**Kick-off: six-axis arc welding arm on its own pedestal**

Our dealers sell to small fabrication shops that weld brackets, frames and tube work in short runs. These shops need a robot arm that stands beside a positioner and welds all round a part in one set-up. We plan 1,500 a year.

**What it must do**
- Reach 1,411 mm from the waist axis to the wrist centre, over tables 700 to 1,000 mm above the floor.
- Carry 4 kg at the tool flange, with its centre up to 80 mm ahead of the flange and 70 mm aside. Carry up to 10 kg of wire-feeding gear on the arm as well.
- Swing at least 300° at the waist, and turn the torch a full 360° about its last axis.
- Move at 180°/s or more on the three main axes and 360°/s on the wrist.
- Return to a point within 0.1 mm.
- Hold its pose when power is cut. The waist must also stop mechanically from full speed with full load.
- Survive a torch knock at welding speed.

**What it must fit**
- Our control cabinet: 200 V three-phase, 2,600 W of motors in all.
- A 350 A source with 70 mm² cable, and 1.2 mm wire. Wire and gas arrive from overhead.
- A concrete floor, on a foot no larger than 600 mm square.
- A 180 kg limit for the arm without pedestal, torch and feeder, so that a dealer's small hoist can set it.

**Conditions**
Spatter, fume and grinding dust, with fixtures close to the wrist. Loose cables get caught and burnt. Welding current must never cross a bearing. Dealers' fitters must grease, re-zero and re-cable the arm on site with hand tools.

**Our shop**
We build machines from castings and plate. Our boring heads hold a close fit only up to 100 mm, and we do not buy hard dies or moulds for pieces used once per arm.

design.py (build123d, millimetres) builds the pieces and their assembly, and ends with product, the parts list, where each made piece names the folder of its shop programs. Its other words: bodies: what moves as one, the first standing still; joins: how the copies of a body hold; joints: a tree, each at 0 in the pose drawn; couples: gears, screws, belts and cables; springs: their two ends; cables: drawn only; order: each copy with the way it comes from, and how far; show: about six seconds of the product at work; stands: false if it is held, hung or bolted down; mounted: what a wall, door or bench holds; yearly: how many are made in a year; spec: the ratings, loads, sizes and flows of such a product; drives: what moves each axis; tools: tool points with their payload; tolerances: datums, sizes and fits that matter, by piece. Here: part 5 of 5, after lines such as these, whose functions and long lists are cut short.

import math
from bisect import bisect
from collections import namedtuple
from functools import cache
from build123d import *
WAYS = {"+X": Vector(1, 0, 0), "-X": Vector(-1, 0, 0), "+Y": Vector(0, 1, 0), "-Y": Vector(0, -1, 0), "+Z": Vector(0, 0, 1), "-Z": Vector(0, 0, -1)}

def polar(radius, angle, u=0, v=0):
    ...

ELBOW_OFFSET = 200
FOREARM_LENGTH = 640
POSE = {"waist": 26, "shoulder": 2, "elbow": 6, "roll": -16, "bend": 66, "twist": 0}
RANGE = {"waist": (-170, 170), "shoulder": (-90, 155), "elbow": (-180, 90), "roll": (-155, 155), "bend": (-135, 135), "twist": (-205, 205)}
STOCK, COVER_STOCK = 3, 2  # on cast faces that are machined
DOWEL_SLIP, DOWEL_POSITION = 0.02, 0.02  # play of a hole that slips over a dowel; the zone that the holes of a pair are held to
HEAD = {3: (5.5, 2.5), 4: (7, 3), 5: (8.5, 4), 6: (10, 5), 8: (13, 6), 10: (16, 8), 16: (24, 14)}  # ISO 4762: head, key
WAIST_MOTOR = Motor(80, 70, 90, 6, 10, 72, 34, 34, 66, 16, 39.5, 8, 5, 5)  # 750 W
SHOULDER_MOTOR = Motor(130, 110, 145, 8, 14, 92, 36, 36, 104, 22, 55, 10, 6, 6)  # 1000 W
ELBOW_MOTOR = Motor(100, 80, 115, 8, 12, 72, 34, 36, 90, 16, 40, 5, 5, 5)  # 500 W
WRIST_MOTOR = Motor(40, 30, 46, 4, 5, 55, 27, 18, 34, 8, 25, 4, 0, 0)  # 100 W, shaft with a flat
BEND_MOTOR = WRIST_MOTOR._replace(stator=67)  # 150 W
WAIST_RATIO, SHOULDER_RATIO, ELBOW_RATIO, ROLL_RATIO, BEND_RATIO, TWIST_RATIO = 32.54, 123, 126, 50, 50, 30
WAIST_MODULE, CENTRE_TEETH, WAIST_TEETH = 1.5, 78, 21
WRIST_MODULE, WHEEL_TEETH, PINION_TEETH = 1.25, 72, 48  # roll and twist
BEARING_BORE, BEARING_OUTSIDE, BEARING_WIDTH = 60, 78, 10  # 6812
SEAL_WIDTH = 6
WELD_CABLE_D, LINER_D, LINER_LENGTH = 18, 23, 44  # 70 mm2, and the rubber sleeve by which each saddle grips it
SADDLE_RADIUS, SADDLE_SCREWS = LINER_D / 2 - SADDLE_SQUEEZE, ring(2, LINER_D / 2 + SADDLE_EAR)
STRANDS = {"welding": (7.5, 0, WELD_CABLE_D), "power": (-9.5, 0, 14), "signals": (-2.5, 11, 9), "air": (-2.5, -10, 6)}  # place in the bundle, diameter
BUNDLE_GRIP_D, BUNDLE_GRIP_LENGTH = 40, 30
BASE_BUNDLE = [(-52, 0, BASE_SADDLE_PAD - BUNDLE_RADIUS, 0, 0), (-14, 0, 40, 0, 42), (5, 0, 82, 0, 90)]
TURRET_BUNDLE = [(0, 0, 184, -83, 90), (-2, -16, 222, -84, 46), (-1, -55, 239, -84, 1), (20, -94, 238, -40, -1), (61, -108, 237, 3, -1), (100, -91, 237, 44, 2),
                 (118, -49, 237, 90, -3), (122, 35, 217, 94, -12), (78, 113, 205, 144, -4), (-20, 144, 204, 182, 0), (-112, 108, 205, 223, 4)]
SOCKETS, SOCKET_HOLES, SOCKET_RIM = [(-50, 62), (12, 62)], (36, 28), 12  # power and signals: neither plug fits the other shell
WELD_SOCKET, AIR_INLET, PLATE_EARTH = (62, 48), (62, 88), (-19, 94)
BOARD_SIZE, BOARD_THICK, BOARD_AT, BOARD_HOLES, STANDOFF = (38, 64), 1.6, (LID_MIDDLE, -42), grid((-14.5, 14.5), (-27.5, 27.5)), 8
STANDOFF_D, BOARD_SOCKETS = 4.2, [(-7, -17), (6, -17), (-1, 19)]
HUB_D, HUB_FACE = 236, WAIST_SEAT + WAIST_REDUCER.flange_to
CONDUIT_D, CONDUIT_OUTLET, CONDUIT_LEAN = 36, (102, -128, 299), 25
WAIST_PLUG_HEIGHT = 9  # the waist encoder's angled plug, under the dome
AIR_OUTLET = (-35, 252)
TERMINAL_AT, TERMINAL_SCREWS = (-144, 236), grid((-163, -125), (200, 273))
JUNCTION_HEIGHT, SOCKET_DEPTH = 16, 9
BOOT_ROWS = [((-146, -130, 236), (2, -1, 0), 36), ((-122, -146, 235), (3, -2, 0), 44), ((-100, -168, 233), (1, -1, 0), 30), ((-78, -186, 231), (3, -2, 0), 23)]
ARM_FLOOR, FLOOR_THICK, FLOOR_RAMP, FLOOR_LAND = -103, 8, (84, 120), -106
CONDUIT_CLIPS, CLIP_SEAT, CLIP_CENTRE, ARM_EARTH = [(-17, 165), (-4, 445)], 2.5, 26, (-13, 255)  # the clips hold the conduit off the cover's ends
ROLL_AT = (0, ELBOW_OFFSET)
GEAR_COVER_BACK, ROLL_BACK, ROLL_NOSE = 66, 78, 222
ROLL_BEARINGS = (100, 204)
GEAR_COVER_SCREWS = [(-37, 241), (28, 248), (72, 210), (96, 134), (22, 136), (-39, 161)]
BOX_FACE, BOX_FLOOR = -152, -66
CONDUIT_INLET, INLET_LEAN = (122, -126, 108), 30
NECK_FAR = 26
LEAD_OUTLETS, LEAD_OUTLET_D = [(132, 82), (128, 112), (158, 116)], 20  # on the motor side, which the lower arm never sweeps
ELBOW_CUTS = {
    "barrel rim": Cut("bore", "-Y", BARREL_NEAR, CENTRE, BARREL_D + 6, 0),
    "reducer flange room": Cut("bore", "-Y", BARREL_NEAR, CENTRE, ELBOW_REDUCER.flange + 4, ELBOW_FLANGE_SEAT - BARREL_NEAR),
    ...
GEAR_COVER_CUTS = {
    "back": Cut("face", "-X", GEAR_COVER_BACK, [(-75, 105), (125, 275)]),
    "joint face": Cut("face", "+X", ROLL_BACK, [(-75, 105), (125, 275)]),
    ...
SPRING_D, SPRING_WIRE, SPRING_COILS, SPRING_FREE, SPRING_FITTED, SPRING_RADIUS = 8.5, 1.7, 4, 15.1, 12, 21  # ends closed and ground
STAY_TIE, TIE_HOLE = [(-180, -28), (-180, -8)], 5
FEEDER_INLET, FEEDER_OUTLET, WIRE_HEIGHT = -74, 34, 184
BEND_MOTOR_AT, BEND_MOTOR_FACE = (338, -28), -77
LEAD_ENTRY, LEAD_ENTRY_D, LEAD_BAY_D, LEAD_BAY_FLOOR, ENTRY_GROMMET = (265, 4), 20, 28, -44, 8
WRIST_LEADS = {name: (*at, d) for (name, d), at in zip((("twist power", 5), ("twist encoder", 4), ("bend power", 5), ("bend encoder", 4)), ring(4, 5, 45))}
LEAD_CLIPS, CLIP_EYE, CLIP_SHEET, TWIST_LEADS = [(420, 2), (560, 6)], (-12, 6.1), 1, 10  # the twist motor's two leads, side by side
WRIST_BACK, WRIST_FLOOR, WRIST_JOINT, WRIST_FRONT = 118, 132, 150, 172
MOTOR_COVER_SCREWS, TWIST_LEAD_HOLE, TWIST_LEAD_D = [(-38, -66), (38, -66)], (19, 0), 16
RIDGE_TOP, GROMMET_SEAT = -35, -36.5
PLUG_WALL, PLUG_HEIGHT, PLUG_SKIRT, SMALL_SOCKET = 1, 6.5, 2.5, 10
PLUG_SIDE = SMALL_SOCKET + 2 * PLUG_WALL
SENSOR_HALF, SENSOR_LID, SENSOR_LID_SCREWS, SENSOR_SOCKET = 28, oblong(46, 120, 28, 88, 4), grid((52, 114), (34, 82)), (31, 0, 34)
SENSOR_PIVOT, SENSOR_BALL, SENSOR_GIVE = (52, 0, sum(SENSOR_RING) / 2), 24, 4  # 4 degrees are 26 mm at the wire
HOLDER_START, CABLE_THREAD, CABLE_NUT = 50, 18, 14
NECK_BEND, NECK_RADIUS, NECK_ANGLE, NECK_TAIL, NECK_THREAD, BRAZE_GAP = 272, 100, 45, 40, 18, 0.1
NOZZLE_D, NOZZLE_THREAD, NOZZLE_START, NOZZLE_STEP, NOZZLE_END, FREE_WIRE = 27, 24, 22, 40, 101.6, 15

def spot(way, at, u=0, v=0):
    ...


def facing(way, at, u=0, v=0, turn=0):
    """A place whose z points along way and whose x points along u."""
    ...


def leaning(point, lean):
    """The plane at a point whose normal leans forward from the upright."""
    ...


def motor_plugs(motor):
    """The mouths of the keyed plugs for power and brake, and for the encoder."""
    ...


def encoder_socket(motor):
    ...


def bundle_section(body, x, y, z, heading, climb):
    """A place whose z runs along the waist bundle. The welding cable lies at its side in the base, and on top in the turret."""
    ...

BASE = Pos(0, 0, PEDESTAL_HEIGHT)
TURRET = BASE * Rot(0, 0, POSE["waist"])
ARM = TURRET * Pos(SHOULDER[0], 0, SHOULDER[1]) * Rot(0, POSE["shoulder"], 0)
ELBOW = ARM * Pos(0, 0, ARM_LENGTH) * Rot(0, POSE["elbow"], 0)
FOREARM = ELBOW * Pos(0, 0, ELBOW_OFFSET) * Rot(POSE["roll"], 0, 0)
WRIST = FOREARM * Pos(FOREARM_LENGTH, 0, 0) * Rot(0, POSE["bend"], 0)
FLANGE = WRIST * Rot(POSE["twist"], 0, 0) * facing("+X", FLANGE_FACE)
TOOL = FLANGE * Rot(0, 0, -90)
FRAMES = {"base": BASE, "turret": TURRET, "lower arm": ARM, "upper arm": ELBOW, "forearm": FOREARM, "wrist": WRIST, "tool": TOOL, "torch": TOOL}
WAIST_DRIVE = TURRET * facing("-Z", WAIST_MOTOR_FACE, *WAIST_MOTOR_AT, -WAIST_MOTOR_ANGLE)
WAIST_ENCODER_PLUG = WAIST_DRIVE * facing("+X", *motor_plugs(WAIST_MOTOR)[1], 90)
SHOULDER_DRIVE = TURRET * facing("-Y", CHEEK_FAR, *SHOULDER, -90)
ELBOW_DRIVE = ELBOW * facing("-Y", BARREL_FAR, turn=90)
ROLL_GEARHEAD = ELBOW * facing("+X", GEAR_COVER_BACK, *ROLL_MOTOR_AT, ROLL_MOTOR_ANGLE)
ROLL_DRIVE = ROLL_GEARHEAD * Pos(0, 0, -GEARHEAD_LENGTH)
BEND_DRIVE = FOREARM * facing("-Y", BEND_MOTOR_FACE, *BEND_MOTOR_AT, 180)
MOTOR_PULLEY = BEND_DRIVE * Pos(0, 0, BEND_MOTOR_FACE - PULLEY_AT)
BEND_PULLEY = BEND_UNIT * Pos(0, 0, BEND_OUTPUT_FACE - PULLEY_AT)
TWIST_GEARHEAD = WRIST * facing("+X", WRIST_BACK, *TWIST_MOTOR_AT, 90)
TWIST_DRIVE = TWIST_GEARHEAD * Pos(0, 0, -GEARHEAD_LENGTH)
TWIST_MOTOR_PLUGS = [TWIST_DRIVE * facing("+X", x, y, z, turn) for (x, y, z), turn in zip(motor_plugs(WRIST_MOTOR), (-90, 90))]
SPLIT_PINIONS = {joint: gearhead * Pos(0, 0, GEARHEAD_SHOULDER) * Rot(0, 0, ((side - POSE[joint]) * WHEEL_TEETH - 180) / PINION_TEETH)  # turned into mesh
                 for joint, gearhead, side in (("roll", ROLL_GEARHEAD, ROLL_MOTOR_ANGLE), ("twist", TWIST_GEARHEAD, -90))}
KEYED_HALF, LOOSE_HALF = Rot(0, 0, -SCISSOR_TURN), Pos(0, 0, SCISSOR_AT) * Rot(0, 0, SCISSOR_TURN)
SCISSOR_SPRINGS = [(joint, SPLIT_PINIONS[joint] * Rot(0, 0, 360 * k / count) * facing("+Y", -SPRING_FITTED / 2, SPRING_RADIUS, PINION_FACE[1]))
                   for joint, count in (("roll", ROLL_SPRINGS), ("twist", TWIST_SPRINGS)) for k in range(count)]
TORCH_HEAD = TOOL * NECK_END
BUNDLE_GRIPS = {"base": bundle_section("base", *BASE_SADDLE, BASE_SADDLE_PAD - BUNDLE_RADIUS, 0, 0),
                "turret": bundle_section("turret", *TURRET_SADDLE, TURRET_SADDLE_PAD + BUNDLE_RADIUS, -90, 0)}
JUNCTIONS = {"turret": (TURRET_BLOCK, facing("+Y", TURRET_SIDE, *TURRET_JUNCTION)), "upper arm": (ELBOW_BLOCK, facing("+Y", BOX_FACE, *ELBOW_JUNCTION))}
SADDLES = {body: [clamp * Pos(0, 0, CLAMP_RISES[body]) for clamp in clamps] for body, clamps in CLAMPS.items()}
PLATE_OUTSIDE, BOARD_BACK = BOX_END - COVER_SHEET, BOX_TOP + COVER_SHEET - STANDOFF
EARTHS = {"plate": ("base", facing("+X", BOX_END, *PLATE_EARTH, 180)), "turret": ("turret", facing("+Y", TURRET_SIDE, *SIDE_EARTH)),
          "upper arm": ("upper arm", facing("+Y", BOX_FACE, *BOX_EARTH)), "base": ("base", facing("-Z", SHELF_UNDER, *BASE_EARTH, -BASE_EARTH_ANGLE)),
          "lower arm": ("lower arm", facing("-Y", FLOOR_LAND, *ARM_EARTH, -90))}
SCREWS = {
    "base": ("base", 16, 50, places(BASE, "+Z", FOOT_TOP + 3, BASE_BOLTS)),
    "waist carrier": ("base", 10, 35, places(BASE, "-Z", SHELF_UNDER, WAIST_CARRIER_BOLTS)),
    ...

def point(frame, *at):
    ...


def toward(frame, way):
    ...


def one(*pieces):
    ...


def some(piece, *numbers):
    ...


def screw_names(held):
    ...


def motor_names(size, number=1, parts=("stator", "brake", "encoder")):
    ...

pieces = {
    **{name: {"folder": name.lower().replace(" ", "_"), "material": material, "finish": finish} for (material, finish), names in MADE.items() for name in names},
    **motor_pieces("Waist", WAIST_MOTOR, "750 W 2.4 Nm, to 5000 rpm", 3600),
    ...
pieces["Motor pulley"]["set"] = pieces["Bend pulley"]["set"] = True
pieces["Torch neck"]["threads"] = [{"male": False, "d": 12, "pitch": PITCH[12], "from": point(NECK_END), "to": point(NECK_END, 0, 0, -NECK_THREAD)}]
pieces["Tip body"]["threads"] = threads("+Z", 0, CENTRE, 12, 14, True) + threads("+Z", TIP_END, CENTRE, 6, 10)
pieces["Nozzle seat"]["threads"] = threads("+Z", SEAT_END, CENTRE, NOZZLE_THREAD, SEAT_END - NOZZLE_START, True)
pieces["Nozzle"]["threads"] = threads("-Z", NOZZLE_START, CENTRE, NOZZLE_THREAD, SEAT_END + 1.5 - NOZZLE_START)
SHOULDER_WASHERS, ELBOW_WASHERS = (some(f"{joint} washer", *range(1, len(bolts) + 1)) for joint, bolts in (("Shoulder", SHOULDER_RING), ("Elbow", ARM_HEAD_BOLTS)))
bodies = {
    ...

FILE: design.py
    "forearm": one("Forearm", "Roll shaft", "Roll wheel", "Cable guide", "Belt cover", "Motor plate", "Belt", "Bend reducer case", "Roll shim")
    + one("Forearm grommet", "Belt lid", "Cover plug") + ["Dowel-3"] + some("Lead clip", 1, 2) + some("Bearing inner ring", 1, 2) + motor_names("Bend"),
    "wrist": one("Wrist body", "Wrist cap", "Motor cover", "Wrist grommet", "Flange seal", "Bend reducer output", "Twist gearhead case", "Lead sleeve", "Flange shim")
    + some("Wrist plug", 1, 2, 3) + some("Bearing outer ring", 3, 4) + some("Angle plug", 1, 2) + motor_names("Wrist", 2),
    "tool": one("Hollow flange", "Insulating case", "Collision sensor", "Insulating dowel", "Insulating diamond pin")
    + some("Sensor washer", 1, 2, 3, 4) + some("Bearing inner ring", 3, 4) + some("Insulating bush", 1, 2, 3, 4),
    "torch": one("Sensor arm", "Torch holder", "Holder sleeve", "Holder pin", "Torch cable end", "Sensor hood", "Neck plug", "Neck O-ring", "Torch neck", "Neck sleeve", "Neck jacket",
                 "Nozzle seat", "Tip body", "Nozzle insulator", "Contact tip", "Nozzle", "Insulating cap", "Neck boot") + ["Dowel-4"],
    "centre gear": ["Centre gear-1", "Bearing inner ring-5"],
    "waist rotor": one("Waist rotor", "Waist pinion", "Shaft washer"),
    "shoulder rotor": one("Shoulder rotor", "Shoulder input gear"),
    "elbow rotor": one("Elbow rotor", "Elbow input gear"),
    "roll pinion": one("Roll flexspline", "Wrist pinion", "Keeper pin", "Circlip") + ["Shaft washer-2"],
    "roll scissor": ["Scissor gear-1"],
    "roll rotor": one("Wrist rotor", "Roll wave generator", "Hub set screw"),
    "bend input": one("Bend wave generator", "Bend pulley", "Bend pulley rim") + ["Pulley set screw-2"],
    "bend rotor": one("Bend rotor", "Motor pulley", "Motor pulley rim", "Pulley set screw"),
    "twist pinion": ["Twist flexspline-1", "Wrist pinion-2", "Keeper pin-2", "Circlip-2", "Shaft washer-3"],
    "twist scissor": ["Scissor gear-2"],
    "twist rotor": ["Wrist rotor-2", "Twist wave generator-1", "Hub set screw-2"],
}
for held, (carrier, *_) in SCREWS.items():
    bodies[carrier] += screw_names(held)
springs = [{"copy": f"Scissor spring-{k + 1}", "from": [f"{joint} pinion", point(place)], "to": [f"{joint} scissor", point(place, 0, 0, SPRING_FITTED)]}
           for k, (joint, place) in enumerate(SCISSOR_SPRINGS)]
for spring in springs:
    bodies[spring["from"][0]].append(spring["copy"])


def hinge(name, on, moves, frame, way):
    limits = {"range": [end - POSE[name] for end in RANGE[name]]} if name in RANGE else {}
    return {"name": name, "type": "hinge", "on": on, "moves": moves, "at": point(frame), "axis": toward(frame, way), **limits}


joints = [
    hinge("waist", "base", "turret", TURRET * Pos(0, 0, HUB_FACE), "+Z"),
    hinge("shoulder", "turret", "lower arm", ARM, "+Y"),
    hinge("elbow", "lower arm", "upper arm", ELBOW, "+Y"),
    hinge("roll", "upper arm", "forearm", FOREARM * Pos(ROLL_BEARINGS[1], 0, 0), "+X"),
    hinge("bend", "forearm", "wrist", WRIST, "+Y"),
    hinge("twist", "wrist", "tool", WRIST * Pos(WRIST_JOINT, 0, 0), "+X"),
    *(hinge(body, on, body, frame, way) for body, on, frame, way in (
        ("centre gear", "turret", TURRET * Pos(0, 0, HUB_FACE), "+Z"), ("waist rotor", "turret", WAIST_DRIVE, "-Z"),
        ("shoulder rotor", "turret", SHOULDER_DRIVE, "-Z"), ("elbow rotor", "upper arm", ELBOW_DRIVE, "-Z"),
        ("roll pinion", "upper arm", ROLL_GEARHEAD, "+Z"), ("roll rotor", "upper arm", ROLL_DRIVE, "+Z"),
        ("bend input", "forearm", BEND_PULLEY, "-Z"), ("bend rotor", "forearm", BEND_DRIVE, "-Z"),
        ("twist pinion", "wrist", TWIST_GEARHEAD, "+Z"), ("twist rotor", "wrist", TWIST_DRIVE, "+Z"),
        ("roll scissor", "upper arm", SPLIT_PINIONS["roll"] * LOOSE_HALF, "+Z"), ("twist scissor", "wrist", SPLIT_PINIONS["twist"] * LOOSE_HALF, "+Z"))),
    {"name": "breakaway", "type": "ball", "on": "tool", "moves": "torch", "at": point(TOOL, *SENSOR_PIVOT), "axis": toward(TOOL, "-X"),
     "range": {way: [-SENSOR_GIVE, SENSOR_GIVE] for way in ("tilt", "lean", "turn")}, "holds_by": one("Collision sensor", "Sensor arm")},
]

couples = [
    {"follows": "centre gear", "drive": "waist", "ratio": -WAIST_RATIO, "between": one("Centre gear", "Waist reducer carrier"), "unit": True},
    {"follows": "waist rotor", "drive": "centre gear", "ratio": -CENTRE_TEETH / WAIST_TEETH, "between": one("Waist pinion", "Centre gear")},
    {"follows": "shoulder rotor", "drive": "shoulder", "ratio": -SHOULDER_RATIO, "between": one("Shoulder input gear", "Shoulder reducer case"), "unit": True},
    {"follows": "elbow rotor", "drive": "elbow", "ratio": -ELBOW_RATIO, "between": one("Elbow input gear", "Elbow reducer carrier"), "unit": True},
    {"follows": "roll pinion", "drive": "roll", "ratio": -WHEEL_TEETH / PINION_TEETH, "between": one("Wrist pinion", "Roll wheel")},
    {"follows": "roll rotor", "drive": "roll pinion", "ratio": -ROLL_RATIO, "between": one("Roll wave generator", "Roll flexspline"), "unit": True},
    {"follows": "bend input", "drive": "bend", "ratio": BEND_RATIO + 1, "between": one("Bend wave generator", "Bend reducer output"), "unit": True},
    {"follows": "bend rotor", "drive": "bend input", "between": one("Motor pulley", "Bend pulley"), "belt": "Belt-1"},
    {"follows": "twist pinion", "drive": "twist", "ratio": -WHEEL_TEETH / PINION_TEETH, "between": ["Wrist pinion-2", "Hollow flange-1"]},
    {"follows": "twist rotor", "drive": "twist pinion", "ratio": -TWIST_RATIO, "between": one("Twist wave generator", "Twist flexspline"), "unit": True},
    {"follows": "roll scissor", "drive": "roll", "ratio": -WHEEL_TEETH / PINION_TEETH, "between": one("Scissor gear", "Roll wheel")},
    {"follows": "twist scissor", "drive": "twist", "ratio": -WHEEL_TEETH / PINION_TEETH, "between": ["Scissor gear-2", "Hollow flange-1"]},
]

# Rated: the motor's torque through the gearing at 80 % efficiency, or the reducer's own rating where that is lower.
# The bend unit's seals take 0.27 N m at its input: (0.48 x 28 / 18 - 0.27) x 51 x 0.85 = 20.
drives = [{"joint": joint, "by": motor_names(size, number, ("stator", "rotor")), "rated": rated, "peak": peak, "speed": speed, "brake": True}
          for joint, size, number, rated, peak, speed in (
              ("waist", "Waist", 1, 230, 690, 210), ("shoulder", "Shoulder", 1, 470, 1250, 210), ("elbow", "Elbow", 1, 240, 612, 210),
              ("roll", "Wrist", 1, 19, 51, 420), ("bend", "Bend", 1, 20, 44, 420), ("twist", "Wrist", 2, 6, 13, 600))]


def put(names, frame, way, travel):
    return {"put": [names] if isinstance(names, str) else names, "from": toward(frame, way), "travel": travel}


def screw_in(held):
    _, _, length, heads = SCREWS[held]
    return put(screw_names(held), heads[0], "+Z", length + 180)


def group(name, first, *steps):
    return {"group": name, "steps": [{"put": [first] if isinstance(first, str) else first}, *steps]}


def whole_motor(size, number=1):
    return motor_names(size, number, ("stator", "rotor", "brake", "encoder"))


def bearing(number):
    return [f"Bearing outer ring-{number}", f"Bearing inner ring-{number}"]


def geared_motor(joint, number, frame, set_screw):
    return group(f"{joint.lower()} drive", one(f"{joint} gearhead case", f"{joint} flexspline", f"{joint} wave generator"),
                 put(whole_motor("Wrist", number), frame, "-Z", 60), screw_in(f"{joint.lower()} motor"), put(set_screw, frame, "+X", 40))


def split_pinion(joint, number):
    frame, coils = SPLIT_PINIONS[joint], [spring["copy"] for spring in springs if spring["from"][0] == f"{joint} pinion"]
    return group(f"{joint} split pinion", f"Wrist pinion-{number}", put([f"Keeper pin-{number}", *coils], frame, "+Z", 20),
                 put(f"Scissor gear-{number}", frame, "+Z", 20), put(f"Circlip-{number}", frame, "+Z", 10))


def clamp_steps(body, brackets, *numbers):
    return [put(brackets, FRAMES[body], "-Y", 120), screw_in(f"{body} brackets"),
            put(some("Saddle liner", *numbers), FRAMES[body], "-Y", 120), put(some("Saddle", *numbers), FRAMES[body], "-Y", 120), screw_in(f"{body} saddles")]


order = [
    {"put": ["Foot plate-1"]}, put("Column-1", BASE, "+Z", 50), put("Top plate-1", BASE, "+Z", 50), put(some("Floor anchor", 1, 2, 3, 4), BASE, "+Z", 560),
    put(some("Base dowel", 1, 2), BASE, "+Z", 30),
    group("base", "Base-1", put("Waist stop-1", BASE, "+Z", 80), put(one("Stop sleeve", "Port O-ring"), BASE, "+Z", 120), put("Earth lug-4", BASE, "-Z", 60), screw_in("base earth")),
    group("waist reducer", one("Waist reducer case", "Waist reducer carrier", "Centre gear"), put("Waist O-ring-1", BASE, "+Z", 60), put(bearing(5), BASE, "+Z", 20)),
    group("cable tube", "Cable tube-1", put("Tube O-ring-1", BASE, "+Z", 120), put("Tube bush-1", BASE, "-Z", 30)),
    group("connector plate", "Connector plate-1", put(one("Base connector", "Signal connector", "Welding socket", "Air coupling"), BASE, "-X", 40), screw_in("connectors"),
          put(one("Socket nut", "Coupling nut", "Earth lug"), BASE, "+X", 30), screw_in("plate earth")),
    group("waist", "Turret-1", put("Waist seal-1", BASE, "-Z", 80), put("@waist reducer", BASE, "-Z", 80),
          screw_in("waist case"), put("@cable tube", BASE, "-Z", 130), put("@base", BASE, "-Z", 140), screw_in("waist carrier"),
          {"put": ["Tube bush-2"], "path": [[0, 0, 40], [-60, 0, 0], [0, 0, 160]]},
          # the bundle goes in with the connector plate, its largest plug first
          put("@connector plate", BASE, "-X", 60), screw_in("connector plate"), put("Bundle grip-1", BASE, "-Z", 60), put("Bundle saddle-1", BASE, "-Z", 60), screw_in("base saddle")),
    put("@waist", BASE, "+Z", 60),
    *({"put": some(piece, *numbers), "path": [[0, 0, 60], [0, side, 0]]} for piece in ("Base washer", "Screw M16x50") for numbers, side in (((1, 3), -200), ((2, 4), 200))),
    group("battery lid", "Battery lid-1", put(some("Standoff", 1, 2, 3, 4), BASE, "+Z", 20), put("Battery board-1", BASE, "-Z", 20), screw_in("board"),
          put("Battery pack-1", BASE, "-Z", 30), screw_in("battery")),
    put("@battery lid", BASE, "+Z", 200), screw_in("battery lid"),
    group("waist drive", whole_motor("Waist"), put("Waist pinion-1", WAIST_DRIVE, "+Z", 50), put("Shaft washer-1", WAIST_DRIVE, "+Z", 20), screw_in("waist pinion")),
    put("@waist drive", BASE, "+Z", 400), screw_in("waist motor"), put("Encoder plug-1", WAIST_ENCODER_PLUG, "+Z", 20), put("Turret grommet-1", BASE, "+Z", 260),
    put("Waist plug-1", BASE, "+Y", 60), put("Grease plug-4", TURRET, "+Y", 60), put("Grease plug-5", BASE, "+Z", 150),
    put("Bundle grip-2", BASE, "+Z", 200), put("Bundle saddle-2", BASE, "+Z", 200), screw_in("turret saddle"),
    put("Conduit gland-1", TURRET, leaning(CONDUIT_OUTLET, CONDUIT_LEAN).z_dir, 30),
    group("shoulder reducer", one("Shoulder reducer carrier", "Shoulder reducer case"), put("Pilot O-ring-1", TURRET, "+Y", 20), put("Shoulder O-ring-1", TURRET, "-Y", 20)),
    put("@shoulder reducer", TURRET, "-Y", 260), screw_in("shoulder carrier"),
    group("shoulder drive", whole_motor("Shoulder"), put("Shoulder input gear-1", TURRET, "-Y", 60), screw_in("shoulder input")),
    put("@shoulder drive", TURRET, "+Y", 200), screw_in("shoulder motor"),
    put("Lower arm-1", ARM, "-Y", 200), put(SHOULDER_WASHERS, ARM, "-Y", 120), screw_in("shoulder ring"),
    put(some("Conduit clip", 1, 2) + ["Earth lug-5"], ARM, "-Y", 70), screw_in("conduit clips"), screw_in("lower arm earth"),
    put("Stop pad-1", ARM, "-X", 40), put(some("Stop pad", 2, 3), ARM, "+X", 40), put("Zero block-1", ARM, "-Y", 60), screw_in("zero block"),
    group("elbow reducer", one("Elbow reducer case", "Elbow reducer carrier"), put("Pilot O-ring-2", ELBOW, "+Y", 40), put("Elbow O-ring-1", ELBOW, "-Y", 20)),
    group("elbow drive", whole_motor("Elbow"), put("Elbow input gear-1", ELBOW, "-Y", 60), screw_in("elbow input")),

    group("elbow", "Elbow housing-1", put("Conduit gland-2", ELBOW, -leaning(CONDUIT_INLET, INLET_LEAN).z_dir, 30), put("@elbow reducer", ELBOW, "-Y", 200), screw_in("elbow case"),
          put("@elbow drive", ELBOW, "+Y", 140), screw_in("elbow motor"), put(some("Elbow grommet", 1, 2, 3), ELBOW, "+Y", 100),
          put(bearing(1), ELBOW, "-X", 220), put(bearing(2), ELBOW, "+X", 40), put("Roll front seal-1", ELBOW, "+X", 30), put(some("Dowel", 1, 2) + ["Grease plug-3", "Box stop pad-1"], ELBOW, "-X", 200)),
    put("@elbow", ELBOW, "+Y", 200), put(ELBOW_WASHERS, ARM, "-Y", 100), screw_in("elbow carrier"), put(some("Grease plug", 6, 7), ARM, "-Y", 90),
    geared_motor("Twist", 2, TWIST_GEARHEAD, "Hub set screw-2"), split_pinion("twist", 2),
    group("flange", "Hollow flange-1", put(bearing(3), WRIST, "-X", 30), put(bearing(4), WRIST, "+X", 40), put(one("Insulating dowel", "Insulating diamond pin"), WRIST, "+X", 20)),
    group("wrist", "Wrist body-1", put("@twist drive", WRIST, "-X", 200), screw_in("twist gearhead"), put("@twist split pinion", WRIST, "+X", 40),
          put("Shaft washer-3", WRIST, "+X", 30), screw_in("twist pinion"), put("@flange", WRIST, "+X", 50), put("Flange shim-1", WRIST, "+X", 40),
          put("Wrist cap-1", WRIST, "+X", 50), screw_in("wrist cap"), put(some("Wrist plug", 1, 2), WRIST, "+X", 20), put(["Lead sleeve-1", "Wrist plug-3"], WRIST, "-Y", 20),
          put("Flange seal-1", WRIST, "+X", 30)),
    *(group(wheel.lower(), f"{wheel}-1", put(f"{wheel} rim-1", FOREARM, "-Y", 10)) for wheel in ("Motor pulley", "Bend pulley")),
    group("bend drive", "Motor plate-1", put(whole_motor("Bend"), FOREARM, "+Y", 40), screw_in("bend motor"), put("@motor pulley", FOREARM, "-Y", 30),
          put("Pulley set screw-1", MOTOR_PULLEY, "+X", 50)),
    group("bend reducer", one("Bend reducer case", "Bend reducer output", "Bend wave generator"), put("@bend pulley", FOREARM, "-Y", 30),
          put("Pulley set screw-2", BEND_PULLEY, "+X", 40)),
    group("forearm", "Forearm-1", put("Dowel-3", FOREARM, "-X", 20), put("Roll shaft-1", FOREARM, "-X", 20), screw_in("forearm root"), put("@bend reducer", FOREARM, "-Y", 70), screw_in("bend case"),
          put("Forearm grommet-1", FOREARM, "-Y", 70), put("@bend drive", FOREARM, "-Y", 140), {"put": ["Belt-1"], "in_place": "threaded"}, screw_in("motor plate"),
          put(some("Lead clip", 1, 2), FOREARM, "-Y", 40), screw_in("lead clips"),
          put("@wrist", FOREARM, "+Y", 140), screw_in("bend output"),
          # the twist motor's plugs pass the cover's hole and are set in the open; the cover then slides on along their leads
          put(some("Angle plug", 1, 2), WRIST, "+Z", 20), put("Motor cover-1", WRIST, "-X", 180), screw_in("motor cover"), put("Wrist grommet-1", WRIST, "+Z", 110),
          put("Belt cover-1", FOREARM, "-Y", 30), screw_in("belt cover"), put(one("Belt lid", "Cover plug"), FOREARM, "-Y", 20), screw_in("belt lid")),
    put("@forearm", FOREARM, "+X", 150), put("Roll shim-1", ELBOW, "-X", 220), put("Roll wheel-1", ELBOW, "-X", 220), screw_in("roll wheel"), put("Cable guide-1", ELBOW, "-X", 180),
    geared_motor("Roll", 1, ROLL_GEARHEAD, "Hub set screw-1"), split_pinion("roll", 1),
    group("gear cover", "Gear cover-1", put("Roll rear seal-1", ELBOW, "-X", 20), put("@roll drive", ELBOW, "-X", 40),
          screw_in("roll gearhead"), put("@roll split pinion", ELBOW, "+X", 30), put("Shaft washer-2", ELBOW, "+X", 30), screw_in("roll pinion")),
    put("@gear cover", ELBOW, "-X", 220), screw_in("gear cover"), put(some("Grease plug", 1, 2), ELBOW, "+Z", 30),
    put("Conduit stay-1", ELBOW, "+Z", 40), put("Feeder bracket-1", ELBOW, "+Z", 200), screw_in("feeder bracket"), put("Wire feeder-1", ELBOW, "+Z", 200), screw_in("feeder"),
    put(one("Power terminal", "Terminal boot"), TURRET, "-Y", 120), screw_in("terminal"),
    group("side cover", "Side cover-1", put("Junction block-1", TURRET, "+Y", 20), screw_in("turret junction"), put("Air coupling-2", TURRET, "-Y", 30),
          put(["Coupling nut-2", "Earth lug-2"], TURRET, "+Y", 30), screw_in("turret earth")),
    put("@side cover", TURRET, "-Y", 120), screw_in("side cover"), put("Turret cover-1", TURRET, "+Z", 120), screw_in("turret cover"), put(some("Lifting bolt", 1, 2), TURRET, "+Z", 60),
    put("Arm cover-1", ARM, "-Y", 60), screw_in("arm cover"),
    group("box cover", "Box cover-1", put("Elbow junction block-1", ELBOW, "+Y", 20), screw_in("elbow junction"), put("Earth lug-3", ELBOW, "+Y", 30), screw_in("upper arm earth")),
    put("@box cover", ELBOW, "-Y", 60), screw_in("box cover"),
    *clamp_steps("turret", one("Turret bracket"), 1), *clamp_steps("lower arm", some("Clamp bracket", 1, 2), 2, 3), *clamp_steps("upper arm", some("Clamp bracket", 3, 4), 4, 5),
    put("Insulating case-1", TOOL, "+Z", 30), put(one("Collision sensor", "Sensor arm"), TOOL, "+Z", 30),
    *({"put": some(piece, *numbers), "path": [[16 * v for v in toward(FLANGE, "+Z")], [50 * v for v in toward(FLANGE, side)]]}
      for piece in ("Insulating bush", "Sensor washer") for numbers, side in (((1, 4), "+X"), ((2, 3), "-X"))),
    screw_in("sensor"),
    group("holder", "Torch holder-1", put("Holder sleeve-1", TOOL, "-Z", 60), put("Dowel-4", TOOL, "+Z", 20)),
    put("@holder", TOOL, "+Z", 70), put("Holder pin-1", TOOL, "-X", 30), screw_in("holder clamp"), put("Torch cable end-1", TOOL, "-Z", 160), put("Sensor hood-1", TOOL, "+Z", 220),
    # plug and seat are brazed to their tubes first, away from the sleeve
    group("jacket", "Neck jacket-1", put("Nozzle seat-1", TORCH_HEAD, "+Z", 20), put("Neck boot-1", TOOL, "-Z", 20)),
    group("neck", "Torch neck-1", put("Neck plug-1", TOOL, "-Z", 30), {"put": ["Neck sleeve-1"], "along": "Torch neck-1"}, {"put": ["@jacket"], "along": "Neck sleeve-1"},
          put("Neck O-ring-1", TOOL, "-Z", 20)),
    put("@neck", TOOL, "+Z", 50), screw_in("neck clamp"), put("Insulating cap-1", TOOL, "-Y", 20),
    put("Tip body-1", TORCH_HEAD, "+Z", 60), put("Nozzle insulator-1", TORCH_HEAD, "+Z", 60), put("Contact tip-1", TORCH_HEAD, "+Z", 20), put("Nozzle-1", TORCH_HEAD, "+Z", 90),
]


def cable(d, finish, *stations):
    """Stations are a body, then points on it: (x, y, z) or, with the way that the cable runs there, (x, y, z, dx, dy, dz)."""
    stops = []
    for station in stations:
        if isinstance(station, str):
            body = station
        else:
            stops.append([body, point(FRAMES[body], *station[:3]), station[3:] and toward(FRAMES[body], station[3:])])
    for before, stop, after in zip([stops[0], *stops], stops, [*stops[1:], stops[-1]]):
        legs = [(Vector(b[1]) - Vector(a[1])).normalized() for a, b in ((before, stop), (stop, after)) if a is not b]
        stop[2] = stop[2] or toward(Pos(), legs[0] + legs[-1])
    return {"d": d, "finish": finish, "through": stops}


def plug(body, drive, motor, which):
    """The end of a lead in a motor's power (0) or encoder (1) plug."""
    place = FRAMES[body].inverse() * drive
    return (*point(place, *motor_plugs(motor)[which]), *toward(place, "-X"))


def clamped(body, number):
    place = FRAMES[body].inverse() * SADDLES[body][number]
    return [(*point(place, 0, y, SADDLE_RADIUS), *toward(place, "+Y")) for y in (-LINER_LENGTH / 2, LINER_LENGTH / 2)]


def board_pins(socket):
    """The plus and the minus pin of a socket on the battery board, with their wires' colours."""
    x, y = BOARD_SOCKETS[socket]
    return [(point(facing("-Z", BOARD_BACK, *BOARD_AT), x + step, y, BOARD_THICK), colour) for step, colour in ((0, "#b3261e plastic"), (2.5, "black plastic"))]


def earth_lead(name, *stations):
    body, lug = EARTHS[name]
    return cable(3, EARTH, body, (*point(lug, 16, 0, 2.7), *toward(lug, "+X")), *stations)


def socket(body, name, way=1):
    """The end of a lead in its socket of a junction block, leaving it (1) or arriving (-1)."""
    junction, place = JUNCTIONS[body]
    return (*point(place, *junction.sockets[name][:2], JUNCTION_HEIGHT - SOCKET_DEPTH), 0, way, 0)


def elbow_lead(d, finish, name, outlet, aside, *stations):
    """From a socket of the elbow's junction, through the hollow neck and one of its grommets."""
    start, (x, z) = socket("upper arm", name), (middle + step for middle, step in zip(LEAD_OUTLETS[outlet], aside))
    return cable(d, finish, "upper arm", start, (start[0], BOX_FACE + JUNCTION_HEIGHT, *start[2:]), (start[0] + 4, -45, 66 + 0.41 * start[2]),
                 *((x, NECK_FAR + y, z, 0, 1, 0) for y in (-10, 3)), *stations)


def strand(name, finish, start, end):
    """One cable of the waist bundle: its stations up to the base's saddle, its place in the bundle, and its stations beyond the turret's saddle."""
    u, v, d = STRANDS[name]
    base, turret = ([BUNDLE_GRIPS[body] * Pos(0, 0, z) for z in (-BUNDLE_GRIP_LENGTH / 2, BUNDLE_GRIP_LENGTH / 2)] for body in ("base", "turret"))
    sections = base + [bundle_section("base", *row) for row in BASE_BUNDLE], [bundle_section("turret", *row) for row in TURRET_BUNDLE] + turret
    below, above = ([(*point(place, u, v, 0), *toward(place, "+Z")) for place in side] for side in sections)
    return cable(d, finish, "base", *start, *below, "turret", *above, *end)


def harness(d, finish, name, aside, start, end):
    """A cable in the conduit, aside from its middle, with a service loop at each end by which the junction comes out."""
    inside = [s if isinstance(s, str) else (*(Vector(s[:3]) + Vector(0, s[5], -s[4]).normalized() * aside), *s[3:]) for s in CONDUIT]
    return cable(d, finish, "turret", socket("turret", name), *start, *inside, *end, socket("upper arm", name, -1))


def entry(name):
    """A lead of the wrist in its hole of the forearm's grommet."""
    (x, z), (u, v, _) = LEAD_ENTRY, WRIST_LEADS[name]
    return [(x + u, LEAD_BAY_FLOOR + y, z + v, 0, -1, 0) for y in (ENTRY_GROMMET, -20)]


def angled(place, side, height):
    """The end of a lead in an angled plug."""
    return (*point(place, side / 2, 0, height / 2), *toward(place, "-X"))


def twist_lead(which, aside):
    """Along the belt's tray and through the hollow bend reducer, to a plug of the twist motor."""
    place = WRIST.inverse() * TWIST_MOTOR_PLUGS[which]
    return [(296, -100, 6 + aside, 1, 0, 0), (346, -94, aside),
            *((u, BEND_MOTOR_FACE - CLIP_EYE[1], v + CLIP_EYE[0] + aside, 1, 0, 0) for u, v in LEAD_CLIPS), (596, -104, aside), (623, -117, aside, 1, 0, 0),
            (FOREARM_LENGTH, -100, aside, 0, 1, 0), (FOREARM_LENGTH + aside, -68, 0, 0, 1, 0),
            "wrist", (aside, -36, 0, 0, 1, 0), (10 + aside, -9, -9), (TWIST_LEAD_HOLE[0] + aside, 0, GROMMET_SEAT, 0, 0, -1), angled(place, PLUG_SIDE, PLUG_HEIGHT)]


def on_torch(frame, z):
    place = TOOL.inverse() * frame
    return (*point(place, 0, 0, z), *toward(place, "+Z"))


def along(at, lean, distance):
    way = leaning(at, lean).z_dir
    return (*(Vector(at) + way * distance), *way)


# Supplies, all from the controller's cabinet and the welding source, which are not part of the arm:
#   motors     3 x 200 V from six servo amplifiers, connector 1: waist 4.4 A (peak 13), shoulder 5.7 (17), elbow 3.2 (10) on 1.5 mm2;
#              roll and twist 1 A (3), bend 1.6 (5) on 0.5 mm2; earth on the same connector
#   brakes     24 V, 2.4 A in all, one safety output for each brake, connector 1, in each motor's power lead
#   encoders   5 V, 0.9 A, a serial pair for each, connector 2; 3.6 V, 0.3 mA back-up from the battery board through connector 2
#   feeder     42 V, 2 A (peak 5), its gas valve 24 V, 0.2 A: connector 1, elbow junction, feeder lead
#   sensor     24 V, 10 mA, normally closed into the stop input: connector 2, elbow junction, a pair in the torch cable's jacket, sensor socket
#   welding    350 A on 70 mm2: welding socket, power terminal, outside cable, feeder outlet, torch cable; the return is on the work
#   earth      2.5 mm2 from connector 1 to lugs on the base, the connector plate, the lower arm and each junction's cover, all on bare metal;
#              in each motor's lead to its frame and so to its casting; to the pedestal through the base's bare soles
# Connector 1 is the base connector, 2 the signal connector. Their cables end in the turret's junction; from there the harness's power cable
# and its signal cable carry what belongs to elbow, wrist, feeder and sensor on to the elbow's junction.
# Breakers and fuses for all rails are in the cabinet. The stop buttons are on the cabinet and the pendant.
# They, and the sensor, open both drive contactors and drop the brakes.
RUBBER, LEAD, SIGNAL, EARTH = "black rubber", "#202124 plastic", "#3a3d42 plastic", "#7fa82b plastic"
BASE_SOCKETS = PLATE_OUTSIDE + 18
CABLE_END = HOLDER_START - CABLE_NUT
# The saddles hold the welding cable fast. Over each joint it has a bow of its own, longer than the saddles ever stand apart, in a corrugated sheath.
SHOULDER_BOW = ["turret", clamped("turret", 0)[1], (152, -266, 326), "lower arm", (18, -302, -16, 0, 0, 1), (6, -246, 76), clamped("lower arm", 0)[0]]
ELBOW_BOW = ["lower arm", clamped("lower arm", 1)[1], (4, -226, 496), "upper arm", (46, -262, -8), (94, -226, 58), clamped("upper arm", 0)[0]]
# The ribs of two glands and two clips engage the corrugations of the harness's polyurethane conduit. Over each joint it has a bow of 305 mm,
# where its holds never stand more than 285 apart.
CONDUIT = ["turret", *(along(CONDUIT_OUTLET, CONDUIT_LEAN, step) for step in (-8, 15)),
           "lower arm", (-10, -188, 14, 1, 0, 7), *((x, FLOOR_LAND - CLIP_CENTRE, z + step, 0, 0, 1) for (x, z), step in zip(CONDUIT_CLIPS, (-12, 6))), (-5, -160, 509, 0, -10, 7),
           "upper arm", (35, -193, 11, 6, 3, 10), *(along(CONDUIT_INLET, INLET_LEAN, step) for step in (-14, 8))]
COVERED_RUN = [(310, 4, 22, 10, 1, 2), (410, 26, 30, 10, 2, 0), (505, 44, 26, 1, 0, 0), (575, 45, 14, 10, 0, -3), "wrist", (34, 36, -6, 10, -3, 4)]
TORCH_CABLE = [(100, 3, ELBOW_OFFSET, 1, 0, 0), "forearm", (225, 3, 3, 1, 0, 0), *COVERED_RUN, (WRIST_BACK - STOCK, 0, 0, 1, 0, 0)]
cables = [
    # power and brakes, encoders, welding current and a spare air line, from the connector plate through the hollow waist
    strand("power", LEAD, [(BASE_SOCKETS, *SOCKETS[0], 1, 0, 0)], [(-127, -42, 197), (-103, -58, 185), (-34, -56, 178), (0, -81, 192), socket("turret", "power", -1)]),
    strand("signals", SIGNAL, [(BASE_SOCKETS, *SOCKETS[1], 1, 0, 0)], [(-133, -54, 209), (-98, -66, 224), (-53, -41, 235), (-23, -47, 229), (-1, -98, 220), socket("turret", "signals", -1)]),
    strand("welding", RUBBER, [(PLATE_OUTSIDE + 16, *WELD_SOCKET, 1, 0, 0)], [(TERMINAL_AT[0], -76, TERMINAL_AT[1], 0, -1, 0)]),
    strand("air", "#2f62b5 plastic", [(PLATE_OUTSIDE + 12, *AIR_INLET, 1, 0, 0), (-216, 40, 72), (-180, 2, 24)],
           [(-106, -35, 210), (-59, -14, 220), (-45, -17, 245), (-33, -64, 262), (AIR_OUTLET[0], -154, AIR_OUTLET[1], 0, -1, 0)]),
    # earth
    earth_lead("plate", (-254, -56, 99), (-238, -54, 86), (BASE_SOCKETS, -50, 74, -1, 0, 0)),
    earth_lead("base", (-70, -54, 40), (-150, -60, 36), (-210, -62, 56), (BASE_SOCKETS, -62, 62, -1, 0, 0)),
    earth_lead("turret", (50, -143, 276), (66, -138, 256), (48, -128, 236), socket("turret", "earth", -1)),
    earth_lead("upper arm", (158, -137, 237), (164, -119, 214), socket("upper arm", "earth", -1)),
    earth_lead("lower arm", (-15, -109, 205), (-16, -115, 178)),
    # battery to its board, and on to the encoders
    *(cable(1.6, colour, "base", (pin[0], 10, 104, 0, -1, 0), (pin[0], -12, 102), (*pin, 0, 0, 1)) for pin, colour in board_pins(0)),
    *(cable(1.6, colour, "base", (*pin, 0, 0, -1), (pin[0], -40, 86), (pin[0], 0, 76), (BASE_SOCKETS, 12, 72, -1, 0, 0)) for pin, colour in board_pins(2)),
    # waist and shoulder motors
    cable(8, LEAD, "turret", socket("turret", "waist power"), (-30, -100, 268), (-101, -50, 259), (-125, 10, 256), (-127, 79, 253), (-100, 122, 241), plug("turret", WAIST_DRIVE, WAIST_MOTOR, 0)),
    cable(5, SIGNAL, "turret", socket("turret", "waist encoder"), (-30, -107, 240), (-102, -63, 243), (-98, 9, 265), (-100, 71, 259), (-74, 100, 253),
          angled(TURRET.inverse() * WAIST_ENCODER_PLUG, encoder_socket(WAIST_MOTOR) + 2 * PLUG_WALL, WAIST_PLUG_HEIGHT)),
    cable(9, LEAD, "turret", socket("turret", "shoulder power"), (39, -90, 200), (82, -30, 190), (67, 52, 211), (91.5, 104, 274, 0, 0, 1), (91.5, 104, 288, 0, 0, 1),
          (126, 124, 317, 7, 4, -2), plug("turret", SHOULDER_DRIVE, SHOULDER_MOTOR, 0)),
    cable(6, SIGNAL, "turret", socket("turret", "shoulder encoder"), (25, -89, 197), (66, -31, 190), (53, 52, 212), (83.5, 104, 274, 0, 0, 1), (83.5, 104, 288, 0, 0, 1),
          (92, 122, 314), (128, 176, 324), plug("turret", SHOULDER_DRIVE, SHOULDER_MOTOR, 1)),
    # the arm's harness, plugged into a junction at each end, and its conduit
    harness(12, LEAD, "harness power", 5, [(30, -96, 265), (22, -34, 264), (56, -12, 260), (94, -40, 256), (86, -106, 266, 1, -10, 5)],
            [(144, -115, 134), (165, -81, 174), (165, -83, 204), (158, -103, 222)]),
    harness(9, SIGNAL, "harness signals", -7, [(3, -91, 261), (9, -23, 259), (76, 1, 255), (115, -48, 266), (95, -116, 261)],
            [(148, -123, 146), (161, -93, 174), (145, -81, 205), (129, -101, 225)]),
    cable(CONDUIT_D, "#2b2c2e rubber", *CONDUIT),
    # elbow and roll motors, feeder
    elbow_lead(7, LEAD, "elbow power", 0, (-3, 0), (112, 66, 86), (50, 88, 102), plug("upper arm", ELBOW_DRIVE, ELBOW_MOTOR, 0)),
    elbow_lead(5, SIGNAL, "elbow encoder", 0, (4, 0), (116, 90, 84), (40, 146, 94), plug("upper arm", ELBOW_DRIVE, ELBOW_MOTOR, 1)),
    elbow_lead(5, LEAD, "roll power", 2, (-3, -3), (134, 84, 102), (60, 106, 104), (8, 112, 128), plug("upper arm", ROLL_DRIVE, WRIST_MOTOR, 0)),
    elbow_lead(4, SIGNAL, "roll encoder", 2, (4, -2), (140, 90, 102), (60, 114, 102), (-30, 114, 122), plug("upper arm", ROLL_DRIVE, WRIST_MOTOR, 1)),
    elbow_lead(6, LEAD, "feeder", 2, (-1, 3), (130, 70, 110), (76, 62, 106), (50, 12, 104), (15, -16, 112, -1, 0, 0)),
    # bend and twist motors, two leads each, through the roll shaft; the bend motor is plugged outside its pocket, and its leads are drawn back as it goes in
    elbow_lead(5, LEAD, "bend power", 1, (-4, -2), (100, 50, 104), (58, 18, 114), (50, -22, 164), (76, -15, 195, 1, 0, 0),
               "forearm", (200, -15, -7, 1, 0, 0), (252, -14, 0), *entry("bend power"), (262, -83, -14), (272, -78, -34), plug("forearm", BEND_DRIVE, BEND_MOTOR, 0)),
    elbow_lead(4, SIGNAL, "bend encoder", 1, (2, -4), (102, 55, 98), (60, 26, 108), (54, -12, 160), (76, -11, 188, 1, 0, 0),
               "forearm", (200, -8, -14, 1, 0, 0), (248, -4, -12), *entry("bend encoder"), (271, -81, -16), (276, -62, -37), (290, -6, -26), plug("forearm", BEND_DRIVE, BEND_MOTOR, 1)),
    elbow_lead(5, LEAD, "twist power", 1, (3, 2), (106, 64, 110), (50, 26, 122), (40, -36, 174), (76, -15, 207, 1, 0, 0),
               "forearm", (200, -15, 6, 1, 0, 0), (250, -12, 10), *entry("twist power"), *twist_lead(0, 2.3)),
    elbow_lead(4, SIGNAL, "twist encoder", 1, (-2, 4), (102, 58, 112), (54, 21, 120), (46, -30, 168), (76, -16, 201, 1, 0, 0),
               "forearm", (200, -16, 0, 1, 0, 0), (252, -17, 5), *entry("twist encoder"), *twist_lead(1, -2.7)),
    # welding current, outside the arm: one cable from the terminal to the feeder, and its two sheaths
    cable(WELD_CABLE_D, RUBBER, "turret", (*BOOT_ROWS[-1][0], *BOOT_ROWS[-1][1]), (-24, -215, 222), (42, -238, 212), clamped("turret", 0)[0], *SHOULDER_BOW,
          clamped("lower arm", 0)[1], clamped("lower arm", 1)[0], *ELBOW_BOW, clamped("upper arm", 0)[1], *clamped("upper arm", 1),
          (100, -152, 290), (52, -70, 362), (26, 0, 330), (22, 0, 260), (22, 0, WIRE_HEIGHT + 14, 0, 0, -1)),
    *(cable(LINER_D, "#232426 plastic", *bow) for bow in (SHOULDER_BOW, ELBOW_BOW)),
    # torch cable: liner, gas, current and the sensor's pair; it twists along its length, and bows to the open side, so that the motor cover passes it at full bend
    cable(20, RUBBER, "upper arm", (FEEDER_OUTLET, 0, WIRE_HEIGHT, 5, 0, 1), *TORCH_CABLE, "torch", (0, 0, CABLE_END, 0, 0, 1)),
    # its leather cover against spatter, where it runs in the open
    cable(34, "#4a3b30 rubber", "forearm", (268, 3, 10, 5, 0, 1), *COVERED_RUN, TORCH_CABLE[-1]),
    # the sensor's pair lies in that cable's jacket, and leaves it short of each brass end: to its socket in the elbow's junction, and to the sensor's
    elbow_lead(3, SIGNAL, "sensor", 2, (4, 3), (134, 76, 114), (70, 68, 100), (34, 34, 126), (34, 22, 176), (58, 11, 190), *TORCH_CABLE,
               "tool", (4, 0, 4), (*SENSOR_SOCKET, 1, 0, 0)),
    # the liner's free end guides the wire through holder and neck to the contact tip
    cable(4, "steel", "torch", *((0, 0, z, 0, 0, 1) for z in (CABLE_END, NECK_BEND)), *(on_torch(TORCH_HEAD, z) for z in (-NECK_TAIL, 50))),
    cable(1.2, "copper", "torch", *(on_torch(TORCH_HEAD, z) for z in (50, NOZZLE_END + FREE_WIRE))),
    # wire conduit and sleeved gas hose, which arrive through the air, and their tie on the stay
    cable(10, "#2f62b5 plastic", "upper arm", (-236, -13, 76, 1, 0, 0), (-164, -13, 73, 1, 0, 0), (-126, -13, 98), (-112, -8, 154), (FEEDER_INLET, 0, WIRE_HEIGHT, 1, 0, 0)),
    cable(28, "#4b5560 rubber", "upper arm", (-242, -34, 62, 8, 0, -1), (-164, -34, 58), (-121, -34, 88), (-96, -31, 134), (-64, -26, 150, 4, 0, 1)),
    cable(1.5, LEAD, "upper arm", *((STAY_TIE[0][0], *at) for at in ((-28, 84, 0, 0, 1), (-18, 92), (-8, 84, 0, 0, -1), (-8, 70), (-32, 44), (-49, 62), (-28, 84, 0, 0, 1)))),
]

WELD_CYCLE = [
    ((-7, 0, 27, 43, -15, -107), 1.0, False),
    ((-20, -4, 31, 43, -10, -119), 0.7, True),
    ((-34, -4, 30, 41, -5, -132), 0.7, True),
    ((-16, -4, 30, 16, -11, -100), 0.4, True),
    ((-18, 11, 15, 16, -10, -58), 0.45, True),
    ((-25, 20, 3, 16, -7, -21), 0.45, True),
    ((-33, 21, 2, 16, -7, 15), 0.45, True),
    ((-41, 13, 12, 16, -9, 51), 0.45, True),
    ((-44, -1, 28, 16, -11, 92), 0.45, True),
    ((0, 0, 0, 0, 0, 0), 1.0, False),
]


def dowel_pair(cut, face, register):
    """Two dowel holes, reamed in one set-up and held to close positions. face, register: a point on each datum."""
    return {"datums": [list(face), list(register)],
            "features": [{"at": list(spot(cut.way, cut.at, *s) - WAYS[cut.way] * cut.depth / 2), "size": "H7", "position": DOWEL_POSITION} for s in cut.spots]}


GEAR_JOINT = (ROLL_BACK, *polar(HEAD[4][0], 90, *GEAR_COVER_SCREWS[2]))
tolerances = {
    "Elbow housing": dowel_pair(ELBOW_CUTS["gear cover dowels"], GEAR_JOINT, (ROLL_BEARINGS[0] + BEARING_WIDTH / 2, *ROLL_AT)),
    "Gear cover": dowel_pair(GEAR_COVER_CUTS["dowel holes"], GEAR_JOINT, (GEAR_COVER_BACK + SEAL_WIDTH / 2, *ROLL_AT)),
}

product = {
    "name": "Six-axis through-arm arc welding robot on its pedestal",
    "yearly": 1500,
    "pieces": pieces,
    "bodies": bodies,
    "joins": [
        ["Column-1", "Foot plate-1", "weld"], ["Top plate-1", "Column-1", "weld"],  # MAG, all round
        *([f"Standoff-{n}", "Battery lid-1", "press"] for n in (1, 2, 3, 4)),  # self-clinching
        *([f"Dowel-{n}", "Elbow housing-1", "press"] for n in (1, 2)),
        *([pin, "Hollow flange-1", "press"] for pin in one("Insulating dowel", "Insulating diamond pin")),
        *([f"Bearing outer ring-{n}", "Elbow housing-1", "press"] for n in (1, 2)),
        *([f"Bearing inner ring-{n}", "Hollow flange-1", "press"] for n in (3, 4)), ["Bearing inner ring-5", "Centre gear-1", "press"],
        *([f"Base dowel-{n}", "Top plate-1", "press"] for n in (1, 2)),
        ["Dowel-3", "Forearm-1", "press"], ["Dowel-4", "Torch holder-1", "press"], ["Holder pin-1", "Sensor arm-1", "press"],
        ["Angle plug-1", "Wrist stator-2", "press"], ["Angle plug-2", "Wrist encoder-2", "press"], ["Encoder plug-1", "Waist encoder-1", "press"],
        ["Stop sleeve-1", "Waist stop-1", "press"],
        *([f"Saddle liner-{n}", f"Saddle-{n}", "clamp"] for n in (1, 2, 3, 4, 5)),
        *([f"Bundle grip-{n}", f"Bundle saddle-{n}", "clamp"] for n in (1, 2)), *([f"Tube bush-{n}", "Cable tube-1", "press"] for n in (1, 2)),
        ["Waist seal-1", "Turret-1", "press"], ["Roll front seal-1", "Elbow housing-1", "press"],
        ["Roll rear seal-1", "Gear cover-1", "press"], ["Flange seal-1", "Wrist cap-1", "press"],
        *([f"Elbow grommet-{n}", "Elbow housing-1", "press"] for n in (1, 2, 3)),
        ["Turret grommet-1", "Turret-1", "press"], ["Wrist grommet-1", "Motor cover-1", "press"], ["Forearm grommet-1", "Forearm-1", "press"],
        ["Cover plug-1", "Belt cover-1", "press"],
        ["Conduit gland-1", "Turret-1", "press"], ["Conduit gland-2", "Elbow housing-1", "press"],  # grommets and glands also have a lip behind the wall
        *([f"{wheel}-1", f"{wheel} rim-1", "stake"] for wheel in ("Motor pulley", "Bend pulley")), ["Cable guide-1", "Roll shaft-1", "glue"],
        ["Sensor hood-1", "Torch holder-1", "press"], ["Insulating cap-1", "Sensor hood-1", "press"], ["Neck boot-1", "Neck jacket-1", "press"],
        ["Neck plug-1", "Torch holder-1", "clamp"],
        ["Holder sleeve-1", "Torch holder-1", "glue"], ["Holder sleeve-1", "Sensor arm-1", "clamp"],
        ["Neck plug-1", "Torch neck-1", "solder"], ["Nozzle seat-1", "Neck jacket-1", "solder"],  # silver braze, by torch
    ],
    "joints": joints,
    "couples": couples,
    "springs": springs,
    "drives": drives,
    "tools": [{"on": "Hollow flange-1", "at": point(FLANGE), "payload_kg": 4}],
    "cables": cables,
    "order": order,
    "tolerances": tolerances,
    "show": [{"move": dict(zip(POSE, angles)), "seconds": seconds, "steady": welding} for angles, seconds, welding in WELD_CYCLE],
    "stands": False,
    "mounted": ["Foot plate-1", *some("Floor anchor", 1, 2, 3, 4)],
    "spec": {"grams": 154000 + 5000 + 150000,  # the arm; torch and feeder; the pedestal, which is an estimate
             "volts": 200, "watts": 2600,
             "loads": [{"on": "Feeder bracket-1", "newtons": 100, "way": [0, 0, -1]},  # the 10 kg that may ride behind the elbow
                       {"on": "Nozzle-1", "newtons": 50, "way": toward(TORCH_HEAD, "+X")}],  # the sensor trips at 40 N, and its spring reaches 50 at the end of its travel
             "flows": [{"of": "argon and carbon dioxide", "bar": 0.1, "in": point(TOOL, 0, 0, 54), "out": point(TORCH_HEAD, 0, 5.5, NOZZLE_END - 3), "bore": 2}]},
}
